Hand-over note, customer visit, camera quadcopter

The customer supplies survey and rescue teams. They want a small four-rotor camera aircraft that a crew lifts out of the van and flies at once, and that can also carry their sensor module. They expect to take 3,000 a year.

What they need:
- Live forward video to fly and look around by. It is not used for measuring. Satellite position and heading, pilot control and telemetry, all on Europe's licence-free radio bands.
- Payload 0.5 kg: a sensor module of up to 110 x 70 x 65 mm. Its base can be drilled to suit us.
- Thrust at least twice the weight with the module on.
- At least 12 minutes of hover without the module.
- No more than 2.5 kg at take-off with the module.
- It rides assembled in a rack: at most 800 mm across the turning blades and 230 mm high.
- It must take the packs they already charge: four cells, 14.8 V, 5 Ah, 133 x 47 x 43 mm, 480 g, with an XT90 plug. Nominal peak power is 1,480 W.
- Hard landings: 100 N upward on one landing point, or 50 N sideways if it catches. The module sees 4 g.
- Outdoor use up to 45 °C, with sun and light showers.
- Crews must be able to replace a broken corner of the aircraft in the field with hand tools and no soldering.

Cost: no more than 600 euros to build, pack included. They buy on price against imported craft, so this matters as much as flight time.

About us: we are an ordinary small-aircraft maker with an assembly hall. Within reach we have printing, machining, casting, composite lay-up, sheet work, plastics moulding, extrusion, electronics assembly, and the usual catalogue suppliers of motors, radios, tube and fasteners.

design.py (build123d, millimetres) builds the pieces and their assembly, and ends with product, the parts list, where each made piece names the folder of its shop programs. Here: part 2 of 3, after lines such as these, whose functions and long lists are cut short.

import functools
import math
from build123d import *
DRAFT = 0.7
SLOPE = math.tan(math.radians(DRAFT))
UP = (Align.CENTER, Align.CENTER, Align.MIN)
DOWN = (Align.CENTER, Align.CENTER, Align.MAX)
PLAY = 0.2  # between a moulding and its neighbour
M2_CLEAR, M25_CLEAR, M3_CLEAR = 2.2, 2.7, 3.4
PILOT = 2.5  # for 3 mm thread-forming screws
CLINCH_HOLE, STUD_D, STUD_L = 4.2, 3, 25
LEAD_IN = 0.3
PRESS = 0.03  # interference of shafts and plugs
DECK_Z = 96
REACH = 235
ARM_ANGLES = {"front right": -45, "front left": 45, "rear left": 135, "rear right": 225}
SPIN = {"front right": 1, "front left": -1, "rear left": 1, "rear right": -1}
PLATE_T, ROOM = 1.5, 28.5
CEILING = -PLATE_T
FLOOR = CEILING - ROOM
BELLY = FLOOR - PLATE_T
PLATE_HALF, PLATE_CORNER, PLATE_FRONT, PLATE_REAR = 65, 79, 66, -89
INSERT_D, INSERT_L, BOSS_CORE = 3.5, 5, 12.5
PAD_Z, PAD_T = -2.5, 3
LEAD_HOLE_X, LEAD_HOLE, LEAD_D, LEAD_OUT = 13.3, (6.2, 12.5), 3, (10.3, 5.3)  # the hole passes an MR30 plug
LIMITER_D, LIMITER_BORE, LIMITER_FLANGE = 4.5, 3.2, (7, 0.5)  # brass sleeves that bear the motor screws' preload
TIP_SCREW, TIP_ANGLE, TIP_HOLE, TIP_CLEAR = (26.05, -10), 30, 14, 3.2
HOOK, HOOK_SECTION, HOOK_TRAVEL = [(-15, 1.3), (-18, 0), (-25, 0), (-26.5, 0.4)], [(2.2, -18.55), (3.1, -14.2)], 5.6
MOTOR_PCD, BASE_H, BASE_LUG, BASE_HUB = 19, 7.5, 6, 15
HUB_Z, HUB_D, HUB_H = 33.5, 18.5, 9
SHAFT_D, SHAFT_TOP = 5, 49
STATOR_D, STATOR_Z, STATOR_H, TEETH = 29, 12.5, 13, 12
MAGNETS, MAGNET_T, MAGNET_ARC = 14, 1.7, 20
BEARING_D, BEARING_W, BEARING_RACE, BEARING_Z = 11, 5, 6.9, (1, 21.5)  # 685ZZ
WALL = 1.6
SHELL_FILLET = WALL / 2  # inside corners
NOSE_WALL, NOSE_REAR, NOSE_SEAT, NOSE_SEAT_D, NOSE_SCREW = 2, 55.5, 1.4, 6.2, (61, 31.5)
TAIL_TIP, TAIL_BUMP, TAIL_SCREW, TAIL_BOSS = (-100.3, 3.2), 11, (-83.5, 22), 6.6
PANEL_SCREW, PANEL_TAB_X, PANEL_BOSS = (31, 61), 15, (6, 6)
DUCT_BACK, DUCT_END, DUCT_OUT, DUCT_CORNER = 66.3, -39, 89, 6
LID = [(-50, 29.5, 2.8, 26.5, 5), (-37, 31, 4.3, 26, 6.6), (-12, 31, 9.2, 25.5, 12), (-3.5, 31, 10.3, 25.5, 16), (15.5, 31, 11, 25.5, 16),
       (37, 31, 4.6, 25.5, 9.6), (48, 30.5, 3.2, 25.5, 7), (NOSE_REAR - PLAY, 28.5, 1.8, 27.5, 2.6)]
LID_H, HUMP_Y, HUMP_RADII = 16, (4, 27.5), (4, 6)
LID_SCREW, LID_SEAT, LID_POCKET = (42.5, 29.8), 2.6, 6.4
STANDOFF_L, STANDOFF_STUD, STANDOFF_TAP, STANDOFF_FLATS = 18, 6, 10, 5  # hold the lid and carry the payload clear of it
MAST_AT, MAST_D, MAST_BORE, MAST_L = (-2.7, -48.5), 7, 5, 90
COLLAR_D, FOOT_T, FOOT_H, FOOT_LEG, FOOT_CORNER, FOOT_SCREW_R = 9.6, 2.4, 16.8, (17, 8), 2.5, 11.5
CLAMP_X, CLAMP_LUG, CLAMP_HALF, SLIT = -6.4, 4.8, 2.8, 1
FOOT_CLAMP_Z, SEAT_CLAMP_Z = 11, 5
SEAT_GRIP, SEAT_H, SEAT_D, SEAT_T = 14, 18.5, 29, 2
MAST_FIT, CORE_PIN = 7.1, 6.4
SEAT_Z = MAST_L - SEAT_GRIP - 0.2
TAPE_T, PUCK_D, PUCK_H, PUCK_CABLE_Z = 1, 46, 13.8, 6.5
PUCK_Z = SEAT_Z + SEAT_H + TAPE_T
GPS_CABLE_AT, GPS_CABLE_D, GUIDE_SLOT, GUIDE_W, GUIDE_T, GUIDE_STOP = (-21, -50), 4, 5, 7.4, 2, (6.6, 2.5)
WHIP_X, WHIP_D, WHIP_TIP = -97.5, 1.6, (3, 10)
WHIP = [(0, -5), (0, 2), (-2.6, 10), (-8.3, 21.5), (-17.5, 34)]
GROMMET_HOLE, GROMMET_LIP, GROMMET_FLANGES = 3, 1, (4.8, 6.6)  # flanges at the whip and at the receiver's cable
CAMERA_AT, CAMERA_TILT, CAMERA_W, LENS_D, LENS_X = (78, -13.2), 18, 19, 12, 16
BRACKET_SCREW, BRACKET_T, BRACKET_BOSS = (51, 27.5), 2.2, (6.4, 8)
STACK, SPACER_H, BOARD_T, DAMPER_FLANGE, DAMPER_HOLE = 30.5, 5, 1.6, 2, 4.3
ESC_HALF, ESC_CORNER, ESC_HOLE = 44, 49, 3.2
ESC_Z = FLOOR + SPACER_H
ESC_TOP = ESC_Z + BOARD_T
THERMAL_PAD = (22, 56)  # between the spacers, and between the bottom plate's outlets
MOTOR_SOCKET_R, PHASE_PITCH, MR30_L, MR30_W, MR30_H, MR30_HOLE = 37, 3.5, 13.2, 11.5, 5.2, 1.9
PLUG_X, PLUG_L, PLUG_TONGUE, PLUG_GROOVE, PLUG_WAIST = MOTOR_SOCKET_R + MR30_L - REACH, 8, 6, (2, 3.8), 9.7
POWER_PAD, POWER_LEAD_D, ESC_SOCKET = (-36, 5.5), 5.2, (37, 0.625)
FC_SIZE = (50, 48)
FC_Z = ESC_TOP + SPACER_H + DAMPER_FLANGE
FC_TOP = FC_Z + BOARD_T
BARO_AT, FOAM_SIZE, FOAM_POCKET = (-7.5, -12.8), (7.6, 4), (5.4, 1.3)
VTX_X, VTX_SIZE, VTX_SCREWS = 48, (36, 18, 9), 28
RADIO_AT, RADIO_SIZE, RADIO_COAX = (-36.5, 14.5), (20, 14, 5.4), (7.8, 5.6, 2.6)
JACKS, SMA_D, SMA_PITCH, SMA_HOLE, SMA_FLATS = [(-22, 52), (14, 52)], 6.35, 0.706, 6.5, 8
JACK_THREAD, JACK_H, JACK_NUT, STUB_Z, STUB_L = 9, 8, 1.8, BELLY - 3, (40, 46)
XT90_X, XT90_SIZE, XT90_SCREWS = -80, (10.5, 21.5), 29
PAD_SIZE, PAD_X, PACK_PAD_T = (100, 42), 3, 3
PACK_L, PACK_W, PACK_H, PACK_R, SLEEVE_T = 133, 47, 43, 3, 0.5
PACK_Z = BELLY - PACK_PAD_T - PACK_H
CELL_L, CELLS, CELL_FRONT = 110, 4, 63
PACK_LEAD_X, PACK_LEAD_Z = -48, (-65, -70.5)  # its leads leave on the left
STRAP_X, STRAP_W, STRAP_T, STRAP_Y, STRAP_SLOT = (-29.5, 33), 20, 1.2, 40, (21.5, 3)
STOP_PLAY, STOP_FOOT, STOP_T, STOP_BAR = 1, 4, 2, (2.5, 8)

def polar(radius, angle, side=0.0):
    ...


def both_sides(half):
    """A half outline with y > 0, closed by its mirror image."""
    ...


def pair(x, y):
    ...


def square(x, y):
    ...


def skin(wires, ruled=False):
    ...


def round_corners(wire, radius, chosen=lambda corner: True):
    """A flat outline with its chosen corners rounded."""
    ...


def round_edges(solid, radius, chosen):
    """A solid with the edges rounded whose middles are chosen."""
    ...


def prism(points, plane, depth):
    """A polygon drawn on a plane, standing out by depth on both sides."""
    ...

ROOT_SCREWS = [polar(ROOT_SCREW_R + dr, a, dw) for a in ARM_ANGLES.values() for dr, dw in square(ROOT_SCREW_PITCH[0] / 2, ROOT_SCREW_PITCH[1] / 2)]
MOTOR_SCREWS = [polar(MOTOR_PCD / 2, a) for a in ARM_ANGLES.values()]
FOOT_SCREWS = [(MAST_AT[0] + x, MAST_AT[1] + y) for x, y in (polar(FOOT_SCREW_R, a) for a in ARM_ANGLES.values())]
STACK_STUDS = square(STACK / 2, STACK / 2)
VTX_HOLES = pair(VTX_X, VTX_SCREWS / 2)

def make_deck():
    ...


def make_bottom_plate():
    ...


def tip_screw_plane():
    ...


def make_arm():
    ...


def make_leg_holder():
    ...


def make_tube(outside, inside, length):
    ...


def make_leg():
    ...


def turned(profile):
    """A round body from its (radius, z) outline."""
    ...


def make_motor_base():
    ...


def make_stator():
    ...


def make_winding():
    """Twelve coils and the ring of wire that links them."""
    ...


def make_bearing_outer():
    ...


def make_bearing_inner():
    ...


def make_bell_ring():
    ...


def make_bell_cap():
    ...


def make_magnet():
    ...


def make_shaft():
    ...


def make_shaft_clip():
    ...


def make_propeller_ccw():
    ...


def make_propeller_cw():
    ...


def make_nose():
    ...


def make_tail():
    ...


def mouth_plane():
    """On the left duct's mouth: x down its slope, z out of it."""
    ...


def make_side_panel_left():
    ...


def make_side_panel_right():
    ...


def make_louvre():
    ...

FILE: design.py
def lid_body(wall):
    """The lid's outside, or with a wall the room in it: a faceted ridge with two humps at the rear."""
    low, sections = -wall, []
    rows = LID if not wall else [(LID[0][0] + wall, *LID[0][1:]), *LID[1:-2], LID[-2], (LID[-1][0] - WALL - 0.7, 29, 2.2, 26.8, 3.9)]
    for k, (x, half, shoulder, top_half, top) in enumerate(rows):
        lean = SLOPE * 3 * ((k == 0) - (k == len(rows) - 1))
        corners = both_sides([(low, half - wall), (shoulder - wall / 2, half - wall - 0.05 * shoulder), (top - wall, top_half - wall / 2)])
        section = Wire.make_polygon([(x + lean * z, y, z) for z, y in corners])
        sections.append(round_corners(section, SHELL_FILLET, lambda corner: corner.Z > 0) if wall == WALL else section)
    humps = []
    for way in (1, -1):
        with BuildSketch(Plane.YZ.offset(LID[0][0] + wall - 1)) as hump:
            Polygon(*[(way * y, z) for y, z in ((HUMP_Y[0] + wall - 0.3, 2), (HUMP_Y[1] - wall + 0.3, 2), (HUMP_Y[1] - wall, LID_H - wall), (HUMP_Y[0] + wall, LID_H - wall))][::way], align=None)
            for side, radius in zip((0, -1), HUMP_RADII[::way]):
                fillet(hump.vertices().filter_by_position(Axis.Y, LID_H - wall - 0.01, LID_H).sort_by(Axis.X)[side], radius - wall)
        reach = Solid.extrude(hump.sketch.face(), (LID[3][0] + 2 - LID[0][0], 0, 0))
        humps.append(reach.cut(prism([(LID[0][0] + wall, 0), (LID[0][0] + wall + 20 * SLOPE * 3, 20), (-60, 20), (-60, 0)], Plane.XZ, 40)))
    return skin(sections, ruled=True).fuse(*humps)


@functools.cache
def make_lid():
    with BuildPart() as lid:
        # The groove between the humps and the rear wall's inside have round corners
        add(round_edges(lid_body(0), SHELL_FILLET, lambda p: 1 < abs(p.Y) < HUMP_Y[0] and LID[0][0] + 1 < p.X < LID[2][0] and p.Z < LID[2][4] - 1))
        with Locations([(x, y, -2) for x, y in square(*LID_SCREW)]):
            wells = Cone(LID_POCKET / 2 + WALL - 0.2, LID_POCKET / 2 + WALL + 0.2, LID_H + 4, align=UP, mode=Mode.PRIVATE)
        room = round_edges(lid_body(WALL), SHELL_FILLET, lambda p: p.X < LID[0][0] + WALL + 0.7 and p.Z > -1)
        add(room.cut(wells), mode=Mode.SUBTRACT)
        with Locations(square(*LID_SCREW)):
            Cone(LID_POCKET / 2 + 1.2, LID_POCKET / 2 + 1, LID_SEAT, align=UP)
            Cylinder(M3_CLEAR / 2, LID_SEAT, align=UP, mode=Mode.SUBTRACT)
            with Locations((0, 0, LID_SEAT)):
                Cone(LID_POCKET / 2, LID_POCKET / 2 + 0.3, LID_H, align=UP, mode=Mode.SUBTRACT)
    return lid.part


def make_cable_guide():
    """Closes the deck's slot behind the grommet of the receiver's cable; its origin is the cable's centre."""
    length = PLATE_HALF + GPS_CABLE_AT[1]
    with BuildPart() as guide:
        with BuildSketch(Plane.XZ.offset(length)):
            with Locations((0, GUIDE_T / 2), (0, CEILING - PLAY - GUIDE_T / 2)):
                Rectangle(GUIDE_W, GUIDE_T)
            with Locations((0, CEILING / 2)):
                Rectangle(GUIDE_SLOT - PLAY, PLATE_T + 1)
        extrude(amount=length - GUIDE_SLOT / 2, dir=(0, 1, 0), taper=0.55)
        with Locations((0, -length, CEILING / 2)):
            Box(*GUIDE_STOP, PLATE_T + 1, align=(Align.CENTER, Align.MIN, Align.CENTER))  # stops in the slot's mouth
        for z, align in ((-0.1, UP), (CEILING + 0.1, DOWN)):
            with Locations((0, 0, z)):
                Cylinder(GROMMET_FLANGES[1] / 2 + PLAY, 2 * GUIDE_T, align=align, mode=Mode.SUBTRACT)
    return guide.part


# ---------------------------------------------------------------- mast and camera bracket

def clamp_lugs(z):
    """Two lugs on a collar's rear side, which an M2 screw draws together."""
    with BuildPart() as lugs:
        with BuildSketch(Plane.XZ):
            with Locations((CLAMP_X, z)):
                Circle(CLAMP_LUG / 2)
            Polygon((-3, z - CLAMP_LUG / 2 - 0.2), (-3, z + CLAMP_LUG / 2 + 0.2), (CLAMP_X, z + CLAMP_LUG / 2), (CLAMP_X, z - CLAMP_LUG / 2), align=None)
        extrude(amount=CLAMP_HALF, both=True)
    return lugs.part


def clamp_slit(low, high):
    return Solid.make_box(10, SLIT, high - low, Plane((-12, -SLIT / 2, low)))


def mast_foot_blank():
    """As moulded, before the bore and the clamp's screw hole are drilled."""
    long, wide = FOOT_LEG
    with BuildPart() as foot:
        with BuildSketch():
            for angle in (45, -45):
                RectangleRounded(2 * long, wide, FOOT_CORNER, rotation=angle)
        extrude(amount=FOOT_T)
        add(turned([(0, 1), (COLLAR_D / 2 + 0.15, 1), (COLLAR_D / 2, FOOT_H - 3.2), (COLLAR_D / 2 - 0.2, FOOT_H - 2.9), (COLLAR_D / 2 - 0.25, FOOT_H), (0, FOOT_H)]))
        add(clamp_lugs(FOOT_CLAMP_Z))
        Cone(CORE_PIN / 2 - FOOT_H * SLOPE, CORE_PIN / 2, FOOT_H, align=UP, mode=Mode.SUBTRACT)
        add(clamp_slit(FOOT_T + 2, FOOT_H), mode=Mode.SUBTRACT)
        with PolarLocations(FOOT_SCREW_R, 4, 45):
            Cylinder(M3_CLEAR / 2, FOOT_T, align=UP, mode=Mode.SUBTRACT)
    return foot.part


def make_mast_foot():
    with BuildPart() as foot:
        add(mast_foot_blank())
        Cylinder(MAST_FIT / 2, FOOT_H, align=UP, mode=Mode.SUBTRACT)
        with Locations((0, 0, FOOT_H)):
            Cone(MAST_FIT / 2, MAST_FIT / 2 + LEAD_IN, LEAD_IN, align=DOWN, mode=Mode.SUBTRACT)
        with Locations((CLAMP_X, 0, FOOT_CLAMP_Z)):
            Cylinder(M2_CLEAR / 2, 2 * CLAMP_HALF, rotation=(90, 0, 0), mode=Mode.SUBTRACT)
    return foot.part


def puck_seat_blank():
    """As moulded, before the bore and the clamp's screw hole are drilled."""
    r, under = COLLAR_D / 2, SEAT_H - SEAT_T
    with BuildPart() as seat:
        add(turned([(0, 0), (r - 0.25, 0), (r - 0.15, 8.6), (r - 0.05, 8.9), (r + 0.05, under - 1.6), (r + 2, under - 0.8), (SEAT_D / 2 - 1, under - 0.2),
                    (SEAT_D / 2, under + 0.5), (SEAT_D / 2, SEAT_H), (0, SEAT_H)]))
        add(clamp_lugs(SEAT_CLAMP_Z))
        Cone(CORE_PIN / 2, CORE_PIN / 2 - SEAT_GRIP * SLOPE, SEAT_GRIP, align=UP, mode=Mode.SUBTRACT)
        Cone(MAST_BORE / 2 + SEAT_H * SLOPE, MAST_BORE / 2, SEAT_H, align=UP, mode=Mode.SUBTRACT)
        add(clamp_slit(0, SEAT_GRIP - 2), mode=Mode.SUBTRACT)
    return seat.part


def make_puck_seat():
    r = MAST_FIT / 2
    with BuildPart() as seat:
        add(puck_seat_blank())
        add(turned([(0, 0), (r + LEAD_IN, 0), (r, LEAD_IN), (r, SEAT_GRIP), (0, SEAT_GRIP + r * math.tan(math.radians(31)))]), mode=Mode.SUBTRACT)
        with Locations((CLAMP_X, 0, SEAT_CLAMP_Z)):
            Cylinder(M2_CLEAR / 2, 2 * CLAMP_HALF, rotation=(90, 0, 0), mode=Mode.SUBTRACT)
    return seat.part


def make_mast():
    return make_tube(MAST_D, MAST_BORE, MAST_L)


def bracket_blank():
    """Its origin lies on the bottom plate, under the camera's side screws."""
    high, back, half = CAMERA_AT[1] - FLOOR, BRACKET_SCREW[0] - CAMERA_AT[0], CAMERA_W / 2
    with BuildPart() as bracket:
        with BuildSketch() as base:
            with Locations((back - 4, 0)):
                Rectangle(-back + 8, CAMERA_W + 2 * BRACKET_T + 2, align=(Align.MIN, Align.CENTER))
                Rectangle(8, 2 * BRACKET_SCREW[1] + 8, align=(Align.MIN, Align.CENTER))  # its screws stand clear of the pack
            fillet(base.vertices(), 1)
        extrude(amount=BRACKET_T)
        for way in (1, -1):
            rows = [(1, -20, 3.6), (high - 3, -5.5, 3.4), (high + 2, -3, 3.2), (high + 3.6, -1.5, 1.5)]
            add(skin([Wire.make_polygon([(x, way * y, z) for x, y in ((a, half - (high - z) * SLOPE), (b, half - (high - z) * SLOPE),
                                                                       (b, half + BRACKET_T + (high - z) * SLOPE), (a, half + BRACKET_T + (high - z) * SLOPE))])
                      for z, a, b in rows], ruled=True))
        with Locations(pair(back, BRACKET_SCREW[1])):
            Cone(BRACKET_BOSS[0] / 2, BRACKET_BOSS[0] / 2 - 0.15, BRACKET_BOSS[1], align=UP)
            Cone(PILOT / 2 - 0.08, PILOT / 2 + 0.08, BRACKET_BOSS[1], align=UP, mode=Mode.SUBTRACT)
    return bracket.part


def make_camera_bracket():
    with BuildPart() as bracket:
        add(bracket_blank())
        with Locations((0, 0, CAMERA_AT[1] - FLOOR)):
            Cylinder(M2_CLEAR / 2, 2 * CAMERA_W, rotation=(90, 0, 0), mode=Mode.SUBTRACT)
    return bracket.part


def make_pack_pad():
    with BuildPart() as pad:
        with BuildSketch(), Locations((PAD_X, 0)):
            RectangleRounded(*PAD_SIZE, 4)
        extrude(amount=PACK_PAD_T)
    return pad.part


def make_pack_stop():
    """A bar before the pack's end, on two feet beside the pack; its origin lies on the feet's seats."""
    (x, y), end, deep = NOSE_SCREW, PACK_L / 2 + STOP_PLAY, STOP_FOOT + STOP_T
    front = end + STOP_BAR[0]
    foot = turned([(0, -STOP_FOOT - 0.5), (3.6, -STOP_FOOT - 0.5), (3.55, -1), (2.9, -1), (2.88, 0), (0, 0)])
    with BuildPart() as stop:
        with BuildSketch(Plane.XY.offset(-STOP_FOOT)):
            with Locations(((x - 4 + front) / 2, 0)):
                RectangleRounded(front - x + 4, 2 * (y + 4), 2)
            with Locations((end - 20, 0)):
                RectangleRounded(40, 2 * (y - 4), 2, mode=Mode.SUBTRACT)
        extrude(amount=STOP_T, dir=(0, 0, -1), taper=DRAFT)
        with BuildSketch(Plane.XY.offset(-STOP_FOOT - 1)), Locations(((end + front) / 2, 0)):
            Rectangle(STOP_BAR[0] - 0.2, 2 * y)
        extrude(amount=STOP_BAR[1] - 1, dir=(0, 0, -1), taper=DRAFT)
        with Locations(pair(x, y)):
            add(foot)
            Cone(M3_CLEAR / 2, M3_CLEAR / 2 + deep * SLOPE, deep, align=DOWN, mode=Mode.SUBTRACT)
    return stop.part


# ---------------------------------------------------------------- boards

def make_speed_controller():
    with BuildPart() as board:
        with BuildSketch():
            Rectangle(2 * ESC_HALF, 2 * ESC_HALF)
            Rectangle(2 * ESC_CORNER, 2 * ESC_CORNER, rotation=45, mode=Mode.INTERSECT)
            with Locations(STACK_STUDS):
                Circle(ESC_HOLE / 2, mode=Mode.SUBTRACT)
            with PolarLocations(MOTOR_SOCKET_R, 4, 45), GridLocations(0, PHASE_PITCH, 1, 3):
                Circle(MR30_HOLE / 2, mode=Mode.SUBTRACT)
        extrude(amount=BOARD_T)
    return board.part


def make_flight_controller():
    with BuildPart() as board:
        with BuildSketch():
            RectangleRounded(*FC_SIZE, 4)
            with Locations(STACK_STUDS):
                Circle(DAMPER_HOLE / 2, mode=Mode.SUBTRACT)
        extrude(amount=BOARD_T)
    return board.part


# ---------------------------------------------------------------- bought units

def make_puck():
    r = PUCK_D / 2
    with BuildPart() as puck:
        with BuildSketch(Plane.XZ):
            with BuildLine():
                Polyline((0, PUCK_H), (0, 0), (r - 7, 0))
                Spline((r - 7, 0), (r - 2, 1.9), (r, PUCK_CABLE_Z - 0.5), tangents=((1, 0), (0, 1)))
                Spline((r, PUCK_CABLE_Z - 0.5), (r - 3, PUCK_H - 3.3), (r - 11, PUCK_H - 0.8), (0, PUCK_H), tangents=((0, 1), (-1, 0)))
            make_face()
        revolve(axis=Axis.Z)
        # Cable outlet at the rear, safety switch on the rim
        with Locations((-r + 1, 0, PUCK_CABLE_Z)):
            Cylinder(2.8, 6, rotation=(0, 90, 0))
        with Locations(Location((0, 0, PUCK_CABLE_Z - 0.5), -60)), Locations((r - 0.6, 0)):
            Box(2, 2.4, 5)
    return puck.part


def make_puck_tape():
    with BuildPart() as tape:
        Cylinder(SEAT_D / 2 - 0.5, TAPE_T, align=UP)
    return tape.part


def make_radio_tape():
    with BuildPart() as tape:
        Box(RADIO_SIZE[0] - 2, RADIO_SIZE[1] - 2, TAPE_T, align=UP)
    return tape.part


def make_radio():
    """Board, shield, JST GH socket and U.FL antenna socket."""
    long, wide, high = RADIO_SIZE
    with BuildPart() as radio:
        Box(long, wide, 1.2, align=UP)
        with Locations((-2.5, 0)):
            Box(12, wide - 3, 3.4, align=UP)
        with Locations((long / 2 - 2.2, 0)):
            Box(4.4, 8.3, high, align=UP)
        with Locations(RADIO_COAX[:2]):
            Cylinder(1, RADIO_COAX[2] + 0.8, align=UP)
    return radio.part


def make_antenna_jack():
    """SMA bulkhead jack; its hexagon lies on z = 0."""
    with BuildPart() as jack:
        with BuildSketch():
            RegularPolygon(SMA_FLATS / 2, 6, major_radius=False)
        extrude(amount=2)
        r = SMA_D / 2
        add(turned([(0, -JACK_THREAD), (r - 0.5, -JACK_THREAD), (r, 0.5 - JACK_THREAD), (r, 0), (2.3, 0), (2.3, 4), (1.2, 4.5), (1.2, JACK_H), (0, JACK_H)]))
    return jack.part


def make_stub(length):
    """Stub antenna with an SMA plug, hanging from z = 0."""
    r, deep = SMA_FLATS / 2, JACK_THREAD - FLOOR + STUB_Z
    return turned([(0, -deep), (SMA_D / 2, -deep), (SMA_D / 2, 0), (r + 0.2, 0), (r + 0.5, -0.3), (r + 0.5, -9), (r, -10), (r - 0.8, 1 - length), (r - 1.8, -length), (0, -length)])


def make_barometer_foam():
    with BuildPart() as foam:  # keeps draught and light off the barometer
        Box(FOAM_SIZE[0], *FOAM_SIZE, align=UP)
        Box(FOAM_POCKET[0], *FOAM_POCKET, align=UP, mode=Mode.SUBTRACT)
    return foam.part


def make_thermal_pad():
    """Takes the speed controller's heat to the bottom plate; drawn as fitted, squeezed from 5.5 to the spacers' height."""
    with BuildPart() as pad:
        Box(*THERMAL_PAD, SPACER_H, align=UP)
    return pad.part


def make_video_transmitter():
    long, wide, high = VTX_SIZE
    with BuildPart() as unit:
        with BuildSketch():
            RectangleRounded(long, wide, 2)
        extrude(amount=high)
        with Locations((0, 0, high)), GridLocations(0, 3, 1, 5):
            Box(long - 14, 1.6, 3, align=DOWN, mode=Mode.SUBTRACT)
        with GridLocations(VTX_SCREWS, 0, 2, 1):
            Cylinder(1, 5.5, align=UP, mode=Mode.SUBTRACT)
    return unit.part


def make_whip():
    points = [Vector(x, 0, z) for x, z in WHIP]
    with BuildPart() as whip:
        with BuildLine() as path:
            Line(points[0], points[1])
            bend = Spline(points[1:], tangents=((0, 0, 1), points[-1] - points[-2] + Vector(-1.5, 0, 0)))
        with BuildSketch(Plane.XY.offset(WHIP[0][1])):
            Circle(WHIP_D / 2)
        sweep(path=path.line)
        # Ferrule: a collar over the grommet and a barb under it
        with Locations((0, 0, GROMMET_LIP)):
            Cone(WHIP_D / 2 + 0.5, WHIP_D / 2 + 0.3, 0.9, align=UP)
        with Locations((0, 0, -WALL - GROMMET_LIP)):
            Cone(WHIP_D / 2 + 0.05, WHIP_D / 2 + 0.35, 1.8, align=DOWN)
        with Locations(Plane(points[-1] - (bend % 1), z_dir=bend % 1)):
            Cone(WHIP_TIP[0] / 2, WHIP_TIP[0] / 2 - 0.2, WHIP_TIP[1] + 1, align=UP)
    return whip.part


def grommet(bore, hole, flange, grip, high):
    return turned([(bore / 2, -high), (flange / 2, -high), (flange / 2, 0), (hole / 2, 0), (hole / 2, grip), (flange / 2, grip),
                   (flange / 2, grip + high * 0.5), (flange / 2 - high * 0.4, grip + high), (bore / 2, grip + high)])


def make_camera():
    """Its origin lies between the side screws, and it looks along x."""
    with BuildPart() as camera:
        with BuildSketch(Plane.YZ.offset(-6)):
            RectangleRounded(CAMERA_W - 0.6, CAMERA_W - 0.6, 2)
        extrude(amount=10)
        Cylinder(3, CAMERA_W - 0.06, rotation=(90, 0, 0))
        add(turned([(0, 4), (7.5, 4), (6, 7.5), (5, 7.5), (5, LENS_X - 5), (LENS_D / 2, LENS_X - 4), (LENS_D / 2, LENS_X - 0.4), (LENS_D / 2 - 0.4, LENS_X),
                    (3.8, LENS_X), (3.5, LENS_X - 1), (0, LENS_X - 1)]).rotate(Axis.Y, 90))
        with Locations((0, CAMERA_W / 2 - 2.5, 0), (0, 2.5 - CAMERA_W / 2, 0)):
            Cylinder(1, 5, rotation=(90, 0, 0), mode=Mode.SUBTRACT)
    return camera.part


def make_lens():
    with BuildPart() as lens:
        with BuildSketch():
            with BuildLine():
                Polyline((LENS_X + 0.3, 0), (LENS_X - 1, 0), (LENS_X - 1, 3.4))
                ThreePointArc((LENS_X - 1, 3.4), (LENS_X, 1.7), (LENS_X + 0.3, 0))
            make_face()
        revolve(axis=Axis.X)
    return lens.part


def pack_body(inset):
    x, r = PACK_L / 2 - inset, PACK_R - inset
    with BuildPart() as body:
        with BuildSketch(Plane.XZ) as side:
            Polygon((x, inset), (x, PACK_H - inset), (-x, PACK_H - inset), (-x, 18), (8.5 - x, 3.5 + inset), (20 - x, inset), align=None)
            fillet(side.vertices().filter_by_position(Axis.Y, 2, 20), 8)
        extrude(amount=PACK_W / 2 - inset, both=True)
        fillet(body.faces().filter_by(Axis.Y).edges(), r)
    return body.part


def make_pack_sleeve():
    with BuildPart() as sleeve:
        add(pack_body(0))
        add(pack_body(SLEEVE_T), mode=Mode.SUBTRACT)
        with BuildSketch(Plane.YZ.offset(PACK_L / 2)), Locations((0, PACK_H / 2 - 1.5)):
            RectangleRounded(33, 36, 9)
        extrude(amount=-SLEEVE_T, mode=Mode.SUBTRACT)
        with BuildSketch(Plane.XZ.offset(-PACK_W / 2)), Locations((PACK_LEAD_X, sum(PACK_LEAD_Z) / 2 - PACK_Z)):
            SlotCenterToCenter(PACK_LEAD_Z[0] - PACK_LEAD_Z[1], POWER_LEAD_D + 0.6, rotation=90)
        extrude(amount=2 * SLEEVE_T, mode=Mode.SUBTRACT)
    return sleeve.part


def make_cells():
    thick = (PACK_H - 2 * SLEEVE_T) / CELLS
    with BuildPart() as cells:  # four pouch cells
        with BuildSketch(Plane.YZ), Locations((0, PACK_H / 2)), GridLocations(0, thick, 1, CELLS):
            RectangleRounded(PACK_W - 2 * SLEEVE_T, thick + 0.02, PACK_R)
        extrude(amount=-CELL_L)
    return cells.part


def make_pack_end():
    with BuildPart() as end:
        with BuildSketch(Plane.YZ), Locations((0, PACK_H / 2)):
            RectangleRounded(PACK_W - 2 * PACK_R, PACK_H - 2 * SLEEVE_T, 1)
        extrude(amount=PACK_L / 2 - SLEEVE_T - CELL_FRONT)
    return end.part


def make_pack_board():
    with BuildPart() as board:
        with BuildSketch(Plane.YZ), Locations((0, PACK_H / 2 + 1)):
            RectangleRounded(PACK_W - 7, PACK_H - 9, 2)
        extrude(amount=-2)
        with Locations((-2, 0, PACK_H / 2 + 2)), GridLocations(0, 20, 1, 2):
            Box(4, 12, 22, align=(Align.MAX, Align.CENTER, Align.CENTER))
    return board.part


def make_strap():
    """Over the bottom plate, down through its slots and round the pack."""
    corner, slot = Vector(PACK_W / 2 - PACK_R, PACK_Z + PACK_R - FLOOR), Vector(STRAP_Y, -PLATE_T)
    run = slot - corner
    lean = math.atan2(run.Y, run.X) - math.acos(PACK_R / run.length)
    touch, bottom = corner + Vector(math.cos(lean), math.sin(lean)) * PACK_R, corner - Vector(0, PACK_R)
    with BuildPart() as strap:
        with BuildSketch(Plane.YZ, mode=Mode.PRIVATE) as held:
            with BuildLine():
                Polyline((0, 0), (STRAP_Y, 0), slot, touch)
                RadiusArc(touch, bottom, PACK_R)
                Line(bottom, (0, bottom.Y))
                mirror(about=Plane.YZ)
            make_face()
        with BuildSketch(Plane.YZ):
            offset(held.sketch_local, STRAP_T)
            add(held.sketch_local, mode=Mode.SUBTRACT)
        extrude(amount=STRAP_W / 2, both=True)
    return strap.part


def make_power_socket():
    """XT90 panel socket; its flange lies on z = 0."""
    with BuildPart() as socket:
        with BuildSketch():
            SlotOverall(XT90_SCREWS + 7, XT90_SIZE[0], rotation=90)
        extrude(amount=4)
        with BuildSketch(Plane.XY.offset(-3)):
            RectangleRounded(*XT90_SIZE, 1)
        extrude(amount=16)
        with BuildSketch(Plane.XY.offset(-3)):
            add(xt90_tongue())
        extrude(amount=9, dir=(0, 0, 1), mode=Mode.SUBTRACT)
        with Locations(pair(0, XT90_SCREWS / 2)):
            Cylinder(1.5, 4, align=UP, mode=Mode.SUBTRACT)
    return socket.part


def xt90_tongue(more=0.0):
    """Keyed by two bevelled corners."""
    x, y = XT90_SIZE[0] / 2 - 1 + more, XT90_SIZE[1] / 2 - 1 + more
    return Face(Wire.make_polygon([(x, -y), (x, y - 2.5), (x - 2.5, y), (2.5 - x, y), (-x, y - 2.5), (-x, -y)]))

def make_power_plug():
    with BuildPart() as plug:
        with BuildSketch():
            RectangleRounded(*XT90_SIZE, 1)
        extrude(amount=-16)
        extrude(xt90_tongue(PRESS / 2), 9, dir=(0, 0, 1))
    return plug.part


def mr30_tongue(more=0.0):
    y, low, high = 4.9 + more, 0.7 - more, MR30_H - 0.7 + more
    return Face(Wire.make_polygon([(0, -y, low), (0, y, low), (0, y, high - 1.2), (0, y - 1.2, high), (0, -y, high)]))


def make_motor_socket():
    """MR30PW board socket; its origin is the middle pin, on the board."""
    with BuildPart() as socket:
        with Locations((4.2, 0)):
            Box(MR30_L - 4.2, MR30_W, MR30_H, align=(Align.MIN, Align.CENTER, Align.MIN))
        with GridLocations(0, PHASE_PITCH, 1, 3):
            with Locations((0, 0, MR30_H / 2 + 0.9)):
                Cylinder(MR30_HOLE / 2 - 0.1, MR30_H / 2 + BOARD_T + 1.7, align=DOWN)
            with Locations((2.2, 0, MR30_H / 2)):
                Box(4.4, 1.6, 1.6)
        extrude(mr30_tongue().moved(Location((MR30_L, 0, 0))), PLUG_TONGUE, dir=(-1, 0, 0), mode=Mode.SUBTRACT)
    return socket.part


def make_motor_plug():
    """MR30 cable plug with a grip groove in each flank."""
    start = (Align.MIN, Align.CENTER, Align.MIN)
    with BuildPart() as plug:
        Box(PLUG_L, MR30_W, MR30_H, align=start)
        with Locations(pair(PLUG_GROOVE[0], MR30_W / 2)):
            Box(PLUG_GROOVE[1] - PLUG_GROOVE[0], MR30_W - PLUG_WAIST, MR30_H, align=start, mode=Mode.SUBTRACT)
        extrude(mr30_tongue(PRESS / 2), PLUG_TONGUE, dir=(-1, 0, 0))
        chamfer(plug.faces().sort_by(Axis.X)[0].edges(), 0.6)
    return plug.part


def make_screw(d, length, head, high, key, button=False):
    with BuildPart() as screw:
        with BuildSketch(Plane.XZ):
            with BuildLine():
                Polyline((0, high), (0, -length), (d * 0.38, -length), (d / 2, d * 0.12 - length), (d / 2, 0), (head / 2, 0), (head / 2, 0.25 if button else high * 0.9))
                if button:
                    ThreePointArc((head / 2, 0.25), (head * 0.37, high * 0.68), (d * 0.42, high))
                    Line((d * 0.42, high), (0, high))
                else:
                    Polyline((head / 2, high * 0.9), (head / 2 - high * 0.1, high), (0, high))
            make_face()
        revolve(axis=Axis.Z)
        with BuildSketch(Plane.XY.offset(high)):
            RegularPolygon(key / 2, 6, major_radius=False)
        extrude(amount=-high * 0.55, mode=Mode.SUBTRACT)
    return screw.part


def make_button(length):
    return make_screw(3, length, 5.7, 1.65, 2, button=True)


def make_nut(d, flats, high, collar=0.0, flange=0.0):
    with BuildPart() as nut:
        with BuildSketch():
            RegularPolygon(flats / 2, 6, major_radius=False)
        extrude(amount=high)
        if collar:
            with Locations((0, 0, high)):
                Cone(flats * 0.48, flats * 0.4, collar, align=UP)
        if flange:
            add(turned([(0, 0), (flange / 2, 0), (flange / 2, 0.6), (flats / 2 - 0.2, 1.3), (0, 1.3)]))
        Cylinder(d / 2, high + collar, align=UP, mode=Mode.SUBTRACT)
    return nut.part


def make_insert():
    return turned([(1.25, 0), (INSERT_D / 2, 0), (INSERT_D / 2, -INSERT_L), (1.25, -INSERT_L)])


def make_limiter():
    """Flanged sleeve as long as the motor pad is thick; its origin lies on the pad's underside."""
    r, bore, (flange, thick) = LIMITER_D / 2, LIMITER_BORE / 2, LIMITER_FLANGE
    return turned([(bore, -thick), (flange / 2, -thick), (flange / 2, 0), (r, 0), (r, PAD_T - LEAD_IN), (r - LEAD_IN / 2, PAD_T), (bore, PAD_T)])


def make_stud():
    r = STUD_D / 2
    return turned([(0, 0), (r, 0), (r, STUD_L - 0.36), (r - 0.35, STUD_L), (0, STUD_L)])


def make_clinch_nut():
    return turned([(1.5, -0.9), (CLINCH_HOLE / 2, -0.9), (CLINCH_HOLE / 2, 0), (3.15, 0), (3.15, 1.5), (1.5, 1.5)])


def make_standoff():
    """Hexagon with a stud below and a tapped hole above; its origin lies on the shoulder."""
    with BuildPart() as standoff:
        with BuildSketch():
            RegularPolygon(STANDOFF_FLATS / 2, 6, major_radius=False)
        extrude(amount=STANDOFF_L)
        Cylinder(1.5, STANDOFF_STUD, align=DOWN)
        with Locations((0, 0, STANDOFF_L)):
            Cylinder(1.5, STANDOFF_TAP, align=DOWN, mode=Mode.SUBTRACT)
    return standoff.part


# ---------------------------------------------------------------- places

def at(x=0.0, y=0.0, z=0.0):
    return Location((x, y, DECK_Z + z))


FLIP = Rot(180, 0, 0)
ARMS = [Rot(0, 0, a) * at(REACH) for a in ARM_ANGLES.values()]
MOTORS = [arm * Pos(0, 0, PAD_Z) for arm in ARMS]
PROP_ANGLES = (-10, 45, 45, 45)
ROTORS = [motor * Rot(0, 0, blades - a) for motor, blades, a in zip(MOTORS, PROP_ANGLES, ARM_ANGLES.values())]
MOTOR_SOCKETS = [Rot(0, 0, a) * at(MOTOR_SOCKET_R, 0, ESC_TOP) for a in ARM_ANGLES.values()]
CAMERA = at(CAMERA_AT[0], 0, CAMERA_AT[1]) * Rot(0, -CAMERA_TILT, 0)
LOUVRES = [at(0, way * (DUCT_BACK + DUCT_OUT) / 2) * mouth_plane().location * Rot(0, 0, 90 - way * 90) for way in (1, -1)]
CLAMPS = [at(MAST_AT[0] + CLAMP_X, MAST_AT[1], z) * Rot(90, 0, 0) for z in (FOOT_CLAMP_Z, SEAT_Z + SEAT_CLAMP_Z)]

if __name__ == "__main__":
    arm, holder, leg, louvre, strap = make_arm(), make_leg_holder(), make_leg(), make_louvre(), make_strap()
    base, stator, winding, outer, inner = make_motor_base(), make_stator(), make_winding(), make_bearing_outer(), make_bearing_inner()
    ring, cap, magnet, shaft, clip = make_bell_ring(), make_bell_cap(), make_magnet(), make_shaft(), make_shaft_clip()
    insert, clinch, spacer, radio_tape = make_insert(), make_clinch_nut(), make_nut(3, 5.5, SPACER_H), make_radio_tape()
    root_screw, motor_screw = make_screw(2.5, 6, 4.5, 2.5, 2), make_screw(3, 8, 5.5, 3, 2.5)
    button, stud, shell_screw, tip_screw = make_button(6), make_stud(), make_button(8), make_button(12)
    stop_screw, standoff, pack_stop = make_button(12), make_standoff(), make_pack_stop()
    small_screw, clamp_screw, clamp_nut = make_screw(2, 6, 3.8, 2, 1.5), make_screw(2, 8, 3.8, 2, 1.5), make_nut(2, 4, 1.6)
    prop_nut, stack_nut = make_nut(5, 8, 4.6, 1.2, 11), make_nut(3, 5.5, 2.4, 1.6)
    damper, motor_socket, motor_plug = grommet(3, DAMPER_HOLE, 6.4, BOARD_T, DAMPER_FLANGE), make_motor_socket(), make_motor_plug()
    limiter, radio, jack, jack_nut = make_limiter(), make_radio(), make_antenna_jack(), make_nut(SMA_D, SMA_FLATS, JACK_NUT)
    assembly = Compound(children=[
        at(z=BELLY) * make_bottom_plate(),  # Bottom plate-1
        at(z=CEILING) * make_deck(),  # Deck-1
        *[place * arm for place in ARMS],  # Arm
        *[place * holder for place in ARMS],  # Leg holder
        *[place * Pos(0, 0, -DECK_Z) * leg for place in ARMS],  # Leg
        *[place * tip_screw_plane().location * tip_screw for place in ARMS],  # Tip screw
        *[at(x, y, CEILING) * insert for x, y in ROOT_SCREWS],  # Insert
        *[at(x, y, FLOOR) * FLIP * insert for x, y in ROOT_SCREWS],  # Insert
        *[at(x, y) * root_screw for x, y in ROOT_SCREWS],  # Root screw
        *[at(x, y, BELLY) * FLIP * root_screw for x, y in ROOT_SCREWS],  # Root screw
        *[place * base for place in MOTORS],  # Motor base
        *[place * Pos(0, 0, STATOR_Z) * stator for place in MOTORS],  # Stator
        *[place * Pos(0, 0, STATOR_Z) * winding for place in MOTORS],  # Winding
        *[place * Pos(0, 0, z) * outer for place in MOTORS for z in BEARING_Z],  # Bearing outer ring
        *[place * Pos(0, 0, z) * inner for place in ROTORS for z in BEARING_Z],  # Bearing inner ring
        *[place * shaft for place in ROTORS],  # Motor shaft
        *[place * Pos(0, 0, BEARING_Z[0] - 0.7) * clip for place in ROTORS],  # Shaft clip
        *[place * cap for place in ROTORS],  # Bell cap
        *[place * ring for place in ROTORS],  # Bell ring
        *[place * Rot(0, 0, k * 360 / MAGNETS) * magnet for place in ROTORS for k in range(MAGNETS)],  # Magnet
        *[place * Pos(x, y, -PAD_T) * limiter for place in MOTORS for x, y in MOTOR_SCREWS],  # Compression limiter
        *[place * Pos(x, y, -PAD_T - LIMITER_FLANGE[1]) * FLIP * motor_screw for place in MOTORS for x, y in MOTOR_SCREWS],  # Motor screw
        *[place * Pos(0, 0, HUB_Z) * make_propeller_ccw() for place in ROTORS[::2]],  # Propeller CCW
        *[place * Pos(0, 0, HUB_Z) * make_propeller_cw() for place in ROTORS[1::2]],  # Propeller CW
        *[place * Pos(0, 0, HUB_Z + HUB_H) * prop_nut for place in ROTORS],  # Propeller nut
        at() * make_nose(),  # Nose-1
        at() * make_tail(),  # Tail-1
        at() * make_side_panel_left(),  # Side panel left-1
        at() * make_side_panel_right(),  # Side panel right-1
        *[place * louvre for place in LOUVRES],  # Louvre
        at() * make_lid(),  # Lid-1
        at(*GPS_CABLE_AT, CEILING) * grommet(GPS_CABLE_D - 0.2, GUIDE_SLOT, GROMMET_FLANGES[1], PLATE_T, GROMMET_LIP),  # Cable grommet-1
        at(*GPS_CABLE_AT) * make_cable_guide(),  # Cable guide-1
        *[at(x, y, CEILING) * FLIP * clinch for x, y in square(*LID_SCREW) + FOOT_SCREWS + pair(*NOSE_SCREW)],  # Clinch nut
        *[at(x, y, FLOOR) * clinch for x, y in square(*NOSE_SCREW)],  # Clinch nut
        *[at(x, y, LID_SEAT) * standoff for x, y in square(*LID_SCREW)],  # Standoff
        *[at(x, y, FOOT_T) * button for x, y in FOOT_SCREWS],  # Button screw
        *[at(x, y, NOSE_SEAT) * button for x, y in pair(*NOSE_SCREW)],  # Button screw
        *[at(x, y, z - STOP_FOOT - STOP_T) * FLIP * stop_screw for way, z in ((1, BELLY - NOSE_SEAT), (-1, BELLY))
          for x, y in pair(way * NOSE_SCREW[0], NOSE_SCREW[1])],  # Stop screw
        *[at(x, y, BELLY) * FLIP * button for x, y in pair(XT90_X, XT90_SCREWS / 2)],  # Button screw
        *[at(x, y) * shell_screw for x, y in square(*PANEL_SCREW) + pair(*TAIL_SCREW)],  # Shell screw
        *[at(x, y, BELLY) * FLIP * shell_screw for x, y in pair(*PANEL_SCREW) + pair(*TAIL_SCREW) + pair(*BRACKET_SCREW)],  # Shell screw
        at(*MAST_AT) * make_mast_foot(),  # Mast foot-1
        at(*MAST_AT) * make_mast(),  # Mast-1
        at(*MAST_AT, SEAT_Z) * make_puck_seat(),  # Puck seat-1
        *[place * Pos(0, 0, CLAMP_HALF) * clamp_screw for place in CLAMPS],  # Clamp screw
        *[place * FLIP * Pos(0, 0, CLAMP_HALF) * Rot(0, 0, 30) * clamp_nut for place in CLAMPS],  # Clamp nut
        at(*MAST_AT, SEAT_Z + SEAT_H) * make_puck_tape(),  # Puck tape-1
        at(*MAST_AT, PUCK_Z) * make_puck(),  # Satellite receiver-1
        at(WHIP_X, 0, -WALL) * grommet(WHIP_D - 0.1, GROMMET_HOLE + 0.1, GROMMET_FLANGES[0], WALL, GROMMET_LIP),  # Antenna grommet-1
        at(WHIP_X) * make_whip(),  # Whip antenna-1
        at(CAMERA_AT[0], 0, FLOOR) * make_camera_bracket(),  # Camera bracket-1
        CAMERA * make_camera(),  # Camera-1
        CAMERA * make_lens(),  # Lens-1
        *[CAMERA * Rot(way * 90, 0, 0) * Pos(0, 0, CAMERA_W / 2 + BRACKET_T + 0.02) * small_screw for way in (1, -1)],  # Module screw
        *[at(x, y) * small_screw for x, y in VTX_HOLES],  # Module screw
        at(VTX_X, 0, CEILING) * Rot(0, 0, 90) * FLIP * make_video_transmitter(),  # Video transmitter-1
        *[at(x, y) * radio_tape for x, y in pair(*RADIO_AT)],  # Radio tape
        at(*RADIO_AT, TAPE_T) * radio,  # Control receiver-1
        at(RADIO_AT[0], -RADIO_AT[1], TAPE_T) * radio,  # Telemetry radio-1
        *[at(x, y, FLOOR) * jack for x, y in JACKS],  # Antenna jack
        *[at(x, y, BELLY) * FLIP * jack_nut for x, y in JACKS],  # Jack nut
        at(*JACKS[0], STUB_Z) * make_stub(STUB_L[0]),  # Control antenna-1
        at(*JACKS[1], STUB_Z) * make_stub(STUB_L[1]),  # Telemetry antenna-1
        *[at(x, y, BELLY) * stud for x, y in STACK_STUDS],  # Stack stud
        *[at(x, y, z) * spacer for z in (FLOOR, ESC_TOP) for x, y in STACK_STUDS],  # Spacer
        at(z=FLOOR) * make_thermal_pad(),  # Thermal pad-1
        at(z=ESC_Z) * make_speed_controller(),  # Speed controller-1
        *[place * motor_socket for place in MOTOR_SOCKETS],  # Motor socket
        *[place * Pos(MR30_L, 0, 0) * motor_plug for place in MOTOR_SOCKETS],  # Motor plug
        *[at(x, y, FC_Z) * damper for x, y in STACK_STUDS],  # Damper
        at(z=FC_Z) * make_flight_controller(),  # Flight controller-1
        at(*BARO_AT, FC_TOP) * make_barometer_foam(),  # Barometer foam-1
        *[at(x, y, FC_TOP + DAMPER_FLANGE) * stack_nut for x, y in STACK_STUDS],  # Stack nut
        at(XT90_X, 0, FLOOR) * make_power_socket(),  # Power socket-1
        at(XT90_X, 0, FLOOR - 3) * make_power_plug(),  # Power plug-1
        at(z=BELLY - PACK_PAD_T) * make_pack_pad(),  # Pack pad-1
        at(z=PACK_Z) * make_pack_sleeve(),  # Battery sleeve-1
        at(CELL_FRONT, 0, PACK_Z) * make_cells(),  # Battery cells-1
        at(CELL_FRONT, 0, PACK_Z) * make_pack_end(),  # Battery end pad-1
        at(CELL_FRONT - CELL_L, 0, PACK_Z) * make_pack_board(),  # Battery board-1
        *[at(x, 0, FLOOR) * strap for x in STRAP_X],  # Strap
        *[place * pack_stop for place in (at(z=BELLY - NOSE_SEAT), at(z=BELLY) * Rot(0, 0, 180))],  # Pack stop
    ])

    def copies(name, count, first=1):
        return [f"{name}-{k}" for k in range(first, first + count)]

    def each(name, count, k):
        """The copies of a piece that belong to arm k."""
        return copies(name, count, k * count + 1)

    def point(place, x=0.0, y=0.0, z=0.0):
        return [round(v, 2) for v in (place * Pos(x, y, z)).position]

    def made(folder, material, finish):
        return {"folder": folder, "material": material, "finish": finish}

    def unit(name, material, finish, grams, **more):
        return {"bought": name, "material": material, "finish": finish, "grams": grams, **more}

    def thread(d, pitch, start, end, male=False):
        return {"male": male, "d": d, "pitch": pitch, "from": list(start), "to": list(end)}

    def plastic_screw(length):
        return unit(f"thread-forming button-head screw for plastics 3x{length}, black zinc", "steel", "blackened steel", 0.6,
                    threads=[thread(3, -1.34, (0, 0, 0), (0, 0, -length), male=True)])

    def wire(d, finish, place, *way):
        """A cable through points (x, y, z, heading) that are given from a place."""
        turn = Location((0, 0, 0), place.orientation)
        return {"d": d, "finish": finish, "through": [["frame", point(place, *p[:3]), point(turn, *p[3])] for p in way]}

    GREY, BLACK = "#a9b8c4 plastic", "#1f2024 plastic"
    MOTOR = "brushless outrunner motor 35 mm, 910 rpm/V, 14.8 V 370 W 25 A, with 685ZZ bearings"
    PACK = "LiPo battery pack 4S 14.8 V 5000 mAh 30C with protection board and thermistor"
    CAMERA_UNIT = "video camera module 19 mm, 5 V 0.6 W, with 12 mm lens"
    STUB_THREAD = [thread(SMA_D, SMA_PITCH, (0, 0, 0), (0, 0, FLOOR - JACK_THREAD - STUB_Z))]
    PROPS = ["Propeller CCW-1", "Propeller CW-1", "Propeller CCW-2", "Propeller CW-2"]
    ROTOR_NAMES = [f"{name} rotor" for name in ARM_ANGLES]
    ABOVE, BELOW = [0, 0, 1], [0, 0, -1]
    FORE, AFT, LEFT, RIGHT = (1, 0, 0), (-1, 0, 0), (0, 1, 0), (0, -1, 0)

    def rotor(k):
        return [*each("Bearing inner ring", 2, k), *each("Magnet", MAGNETS, k), *[f"{n}-{k + 1}" for n in ("Motor shaft", "Shaft clip", "Bell cap", "Bell ring")]]

    def motor(k):
        return [*[f"{n}-{k + 1}" for n in ("Motor base", "Stator", "Winding")], *each("Bearing outer ring", 2, k), *rotor(k)]

    def put(names, way, travel):
        return {"put": [names] if isinstance(names, str) else names, "from": list(way), "travel": travel}

    def arm_steps(k, angle):
        slant = (*polar(math.cos(math.radians(TIP_ANGLE)), angle), math.sin(math.radians(TIP_ANGLE)))
        return [{"group": f"leg {k + 1}", "steps": [{"put": [f"Leg holder-{k + 1}"]}, put(f"Leg-{k + 1}", BELOW, 25)]},
                {"group": f"arm {k + 1}", "steps": [
                    {"put": [f"Arm-{k + 1}"]}, put(each("Insert", 4, k), ABOVE, 10), put(each("Insert", 4, k + 4), BELOW, 10),
                    put(each("Compression limiter", 4, k), BELOW, 25), put(motor(k), ABOVE, 15), put(each("Motor screw", 4, k), BELOW, 30),
                    # The plug, which is on the motor's leads, has gone down through the pad and along the channel
                    put(f"Motor plug-{k + 1}", ABOVE, 12),
                    {"put": [f"@leg {k + 1}"], "path": [[*polar(HOOK_TRAVEL, angle), 0], [0, 0, -25]]}, put(f"Tip screw-{k + 1}", slant, 16)]}]

    def phase_leads(arm):
        """Out of the motor's base, down through the pad, round in the holder, and along the arm to the plug."""
        pitch = LEAD_D + 0.05
        return [wire(LEAD_D, "black silicone", arm, (LEAD_OUT[0], n * pitch, LEAD_OUT[1], (0.82, 0, -0.57)), (LEAD_HOLE_X + 0.9, n * pitch, -2.3, BELOW), (5, n * pitch, -11.6, AFT),
                     (-8, n * 2.2, -10.6 + n * 2.2, AFT), (-21, 0, -9.2 + n * pitch, AFT), (-30, 0, -9.2 + n * pitch, AFT), (-130, 0, -15 + n * pitch, AFT),
                     (-158, n * 2.6, -18.8 + n * 1.8, AFT), (PLUG_X + PLUG_L, n * (PHASE_PITCH - 0.1), ESC_TOP + MR30_H / 2, AFT)) for n in (-1, 0, 1)]

    def power_leads(way, low, finish):
        """From the socket to the speed controller; and from the pack, in a free loop of 100 to 120, to the plug."""
        y, z, bend = way * POWER_PAD[1], ESC_TOP + POWER_LEAD_D / 2, 16
        out, back = PACK_W / 2 + 10, FLOOR - 19
        rise = [(XT90_X, y, low + bend, ABOVE)] * (low + bend < back - 1)
        return [wire(POWER_LEAD_D, finish, at(), (XT90_X + XT90_SIZE[0] / 2, y, z, FORE), (POWER_PAD[0], y, z, FORE)),
                wire(POWER_LEAD_D, finish, at(), (PACK_LEAD_X, PACK_W / 2 - 3.5, low, LEFT), (PACK_LEAD_X, out, low, LEFT), ((PACK_LEAD_X + XT90_X) / 2, out + bend, low, AFT),
                     (XT90_X, out, low, RIGHT), (XT90_X, y + bend, low, RIGHT), *rise, (XT90_X, y, back, ABOVE))]

    def antenna_lead(radio_y, jack, *way):
        """From a radio's U.FL socket down through the hatch to its SMA jack."""
        start = (RADIO_AT[0] + RADIO_COAX[0] + 1, radio_y + RADIO_COAX[1], TAPE_T + RADIO_COAX[2], FORE)
        return wire(COAX_D, "black plastic", at(), start, *way, (*jack, FLOOR + JACK_H, BELOW))

    COAX_D, TOP_ENTRY = 1.2, 4.3  # 1.13 coaxial cable; height of a JST GH socket
    FC_PLUGS, VTX_REAR, VTX_Z = FC_TOP + TOP_ENTRY, VTX_X - VTX_SIZE[1] / 2, CEILING - VTX_SIZE[2] / 2
    product = {
        "name": "Rift Dynamics camera quadcopter",
        "yearly": 3000,
        "balances": True,
        "pieces": {
            "Bottom plate": made("bottom_plate", "aluminium 6061-T6", "aluminium"),
            "Deck": made("deck", "aluminium 6061-T6", "aluminium"),
            "Arm": made("arm", "PA6-GF30", BLACK),
            "Leg holder": made("leg_holder", "PA6-GF30", GREY),
            "Propeller CCW": made("propeller_ccw", "PA6-GF30", "#3a3d4a plastic"),
            "Propeller CW": made("propeller_cw", "PA6-GF30", "#3a3d4a plastic"),
            "Nose": made("nose", "ASA", GREY),
            "Tail": made("tail", "ASA", GREY),
            "Side panel left": made("side_panel_left", "ASA", GREY),
            "Side panel right": made("side_panel_right", "ASA", GREY),
            "Louvre": made("louvre", "ASA", GREY),
            "Lid": made("lid", "ASA", GREY),
            "Cable guide": made("cable_guide", "ASA", GREY),
            "Mast foot": made("mast_foot", "PA6-GF30", BLACK),
            "Puck seat": made("puck_seat", "PA6-GF30", BLACK),
            "Camera bracket": made("camera_bracket", "ASA", BLACK),
            "Pack pad": made("pack_pad", "rubber EPDM", "black rubber"),
            "Pack stop": made("pack_stop", "PA6-GF30", BLACK),
            "Speed controller": made("speed_controller", "FR4", "black"),
            "Flight controller": made("flight_controller", "FR4", "green"),
            "Leg": unit("carbon fibre tube 6 x 4, cut to 73", "carbon fibre", "#17181a plastic", 1.8),
            "Mast": unit("carbon fibre tube 7 x 5, cut to 90", "carbon fibre", "#17181a plastic", 2.5),
            "Motor base": unit(MOTOR, "aluminium", "#18191b paint", 7, threads=[thread(3, 0.5, (x, y, 0), (x, y, BASE_H)) for x, y in MOTOR_SCREWS]),
            "Stator": unit(MOTOR, "electrical steel", "steel", 26),
            "Winding": unit(MOTOR, "copper", "copper", 19),
            "Bearing outer ring": unit(MOTOR, "bearing steel", "steel", 1.4),
            "Bearing inner ring": unit(MOTOR, "bearing steel", "steel", 0.6),
            "Motor shaft": unit(MOTOR, "stainless steel", "steel", 7.6, threads=[thread(5, 0.8, (0, 0, SHAFT_TOP), (0, 0, HUB_Z + 5), male=True)]),
            "Shaft clip": unit(MOTOR, "spring steel", "blackened steel", 0.2),
            "Bell cap": unit(MOTOR, "aluminium", "#26272b paint", 8),
            "Bell ring": unit(MOTOR, "steel", "#26272b paint", 14),
            "Magnet": unit(MOTOR, "neodymium", "nickel", 1),
            "Propeller nut": unit("low flanged nylon-insert lock nut M5 for propellers", "steel", "blackened steel", 1.9, threads=[thread(5, 0.8, (0, 0, 0), (0, 0, 5.8))]),
            "Insert": {"bought": "INSERT M2.5x5"},
            "Clinch nut": {"bought": "CLINCH M3"},
            "Root screw": {"bought": "ISO4762 M2.5x6", "finish": "stainless steel"},
            "Motor screw": {"bought": "ISO4762 M3x8", "finish": "blackened steel"},
            "Button screw": {"bought": "ISO7380 M3x6", "finish": "blackened steel"},
            "Stop screw": {"bought": "ISO7380 M3x12", "finish": "blackened steel"},
            "Standoff": unit("hexagon standoff M3 x 18 with 6 mm stud, 5 across flats", "aluminium", "aluminium", 1,
                             threads=[thread(3, 0.5, (0, 0, 0), (0, 0, -STANDOFF_STUD), male=True),
                                      thread(3, 0.5, (0, 0, STANDOFF_L), (0, 0, STANDOFF_L - STANDOFF_TAP))]),
            "Stack stud": {"bought": "STUD M3x25"},
            "Stack nut": {"bought": "ISO10511 M3"},
            "Clamp screw": {"bought": "ISO4762 M2x8", "finish": "blackened steel"},
            "Clamp nut": {"bought": "ISO4032 M2", "finish": "blackened steel"},
            "Module screw": {"bought": "ISO4762 M2x6", "finish": "stainless steel"},
            "Shell screw": plastic_screw(8),
            "Tip screw": plastic_screw(12),
            "Compression limiter": unit("flanged brass compression limiter M3, knurled, 4.5 x 3", "brass", "brass", 0.3),
            "Spacer": unit("nylon hexagon spacer M3 x 5, tapped through", "PA6", BLACK, 0.15, threads=[thread(3, 0.5, (0, 0, 0), (0, 0, SPACER_H))]),
            "Thermal pad": unit("thermal pad 22 x 56 x 5.5, soft insulating silicone gap filler 6 W/mK, self-adhesive on one side", "silicone", "#8a8d90 rubber", 21),
            "Damper": unit("silicone damping grommet M3", "silicone", "#d8b820 rubber", 0.15),
            "Cable grommet": unit("slit rubber grommet 3.8 x 5", "rubber EPDM", "black rubber", 0.1),
            "Antenna grommet": unit("slit rubber grommet 1.5 x 3", "rubber EPDM", "black rubber", 0.05),
            "Whip antenna": unit("whip antenna 5.8 GHz with coaxial lead and U.FL plug", "copper", BLACK, 1.5),
            "Satellite receiver": unit("GNSS receiver puck with compass and safety switch, 5 V 0.5 W", "ABS", "#2b2d31 plastic", 30),
            "Puck tape": unit("double-sided foam tape disc 28 x 1", "foam", "#8a8d90 plastic", 0.4),
            "Radio tape": unit("double-sided foam tape pad 18 x 12 x 1", "foam", "#8a8d90 plastic", 0.15),
            "Control receiver": unit("radio control receiver module 2.4 GHz with U.FL antenna socket, 5 V 0.3 W", "FR4", "#1d5c38 plastic", 2),
            "Telemetry radio": unit("telemetry radio module 868 MHz with U.FL antenna socket, 5 V 0.5 W", "FR4", "#1c3f78 plastic", 3),
            "Antenna jack": unit("SMA bulkhead jack with coaxial lead and U.FL plug", "brass", "brass", 2.5,
                                 threads=[thread(SMA_D, SMA_PITCH, (0, 0, 0), (0, 0, -JACK_THREAD), male=True)]),
            "Jack nut": unit("SMA panel nut 1/4-36", "brass", "brass", 0.4, threads=[thread(SMA_D, SMA_PITCH, (0, 0, 0), (0, 0, JACK_NUT))]),
            "Control antenna": unit("quarter-wave stub antenna 2.4 GHz with SMA plug", "TPE", BLACK, 4, threads=STUB_THREAD),
            "Telemetry antenna": unit("helical stub antenna 868 MHz with SMA plug", "TPE", BLACK, 5, threads=STUB_THREAD),
            "Barometer foam": unit("self-adhesive open-cell foam cap for a barometer", "foam", "#26272b plastic", 0.02),
            "Video transmitter": unit("video transmitter module 5.8 GHz with heat sink, 14.8 V 3 W", "aluminium", "aluminium", 12,
                                      threads=[thread(2, 0.4, (way * VTX_SCREWS / 2, 0, 0), (way * VTX_SCREWS / 2, 0, 5.5)) for way in (1, -1)]),
            "Camera": unit(CAMERA_UNIT, "ABS", "#54565c plastic", 8,
                           threads=[thread(2, 0.4, (0, way * CAMERA_W / 2, 0), (0, way * (CAMERA_W / 2 - 5), 0)) for way in (1, -1)]),
            "Lens": unit(CAMERA_UNIT, "glass", "#31465c plastic", 0.1),
            "Motor socket": unit("MR30PW three-pole board socket, 30 A peak", "PA6", "#e0b010 plastic", 1.6),
            "Motor plug": unit("MR30 three-pole cable plug, 30 A peak", "PA6", "#e0b010 plastic", 1.5),
            "Power socket": unit("XT90 two-pole panel socket with two brass M3 nuts, 120 A peak", "PA6", "#e0b010 plastic", 9,
                                 threads=[thread(3, 0.5, (x, y, 0), (x, y, 4)) for x, y in pair(0, XT90_SCREWS / 2)]),
            "Power plug": unit("XT90 two-pole cable plug, 120 A peak", "PA6", "#e0b010 plastic", 8),
            "Battery sleeve": unit(PACK, "PVC", "white plastic", 16),
            "Battery cells": unit(PACK, "lithium polymer", "aluminium", 448),
            "Battery end pad": unit(PACK, "foam", "#f4f5fa plastic", 1),
            "Battery board": unit(PACK, "FR4", "green", 15),
            "Strap": unit("hook-and-loop strap 20 x 300", "fabric", "black fabric", 5),
        },
        "bodies": {"frame": ["Bottom plate-1"], **{name: [*rotor(k), PROPS[k], f"Propeller nut-{k + 1}"] for k, name in enumerate(ROTOR_NAMES)}},
        "joints": [{"name": name, "type": "hinge", "on": "frame", "moves": name, "at": point(place, 0, 0, STATOR_Z), "axis": [0, 0, spin]}
                   for name, place, spin in zip(ROTOR_NAMES, MOTORS, SPIN.values())],
        # 0.0105 N m per ampere: 18 A for good, 25 A at full power, to which each channel's controller holds it; 13,500 rpm without load
        "drives": [{"joint": name, "by": [f"Motor base-{k + 1}", f"Bell cap-{k + 1}"], "rated": 0.19, "peak": 0.26, "speed": 81000, "brake": False}
                   for k, name in enumerate(ROTOR_NAMES)],
        # With the payload, thrust is still over twice the weight. It is a sensor module of up to 110 x 70 x 65 that stands over the lid,
        # on the four standoffs that hold the lid down (85 x 59.6), clear of mast and rotors
        "tools": [{"on": "Deck-1", "at": point(at(z=LID_H)), "payload_kg": 0.5}],
        # Root, motor, button, stop, module and clamp screws and the standoffs' studs have a nylon locking patch
        "joins": [
            # Knurled inserts and limiters are melted in, and clinch nuts and studs lock in the sheet by their grooves
            *[[insert_copy, f"Arm-{k % 4 + 1}", "press"] for k in range(8) for insert_copy in each("Insert", 4, k)],
            *[[sleeve, f"Arm-{k + 1}", "press"] for k in range(4) for sleeve in each("Compression limiter", 4, k)],
            *[[nut, "Deck-1", "press"] for nut in copies("Clinch nut", 10)],
            *[[part, "Bottom plate-1", "press"] for part in copies("Clinch nut", 4, 11) + copies("Stack stud", 4)],
            *[[f"Leg-{k}", f"Leg holder-{k}", "glue"] for k in range(1, 5)],
            *[[f"Motor socket-{k}", "Speed controller-1", "solder"] for k in range(1, 5)],
            # Plugs hold by their sprung contacts and pull off by hand
            *[[f"Motor plug-{k}", f"Motor socket-{k}", "press"] for k in range(1, 5)], ["Power plug-1", "Power socket-1", "press"],
            # Inside bought units; the pack's board is soldered to the cells' tabs
            *[[f"Bell cap-{k}", f"Motor shaft-{k}", "press"] for k in range(1, 5)],
            ["Lens-1", "Camera-1", "glue"], ["Battery board-1", "Battery cells-1", "solder"],
            ["Louvre-1", "Side panel left-1", "glue"], ["Louvre-2", "Side panel right-1", "glue"],
            ["Mast foot-1", "Mast-1", "clamp"], ["Puck seat-1", "Mast-1", "clamp"],
            # Tapes and pads are self-adhesive
            ["Thermal pad-1", "Bottom plate-1", "glue"],
            ["Pack pad-1", "Bottom plate-1", "glue"], ["Puck tape-1", "Puck seat-1", "glue"], ["Satellite receiver-1", "Puck tape-1", "glue"],
            ["Radio tape-1", "Deck-1", "glue"], ["Radio tape-2", "Deck-1", "glue"], ["Barometer foam-1", "Flight controller-1", "glue"],
            ["Control receiver-1", "Radio tape-1", "glue"], ["Telemetry radio-1", "Radio tape-2", "glue"],
            ["Whip antenna-1", "Antenna grommet-1", "snap"], ["Antenna grommet-1", "Tail-1", "press"],
            # Each strap is drawn tight and closed on itself by hook and loop
            *[[strap_copy, "Battery sleeve-1", "tie"] for strap_copy in copies("Strap", 2)],
        ],
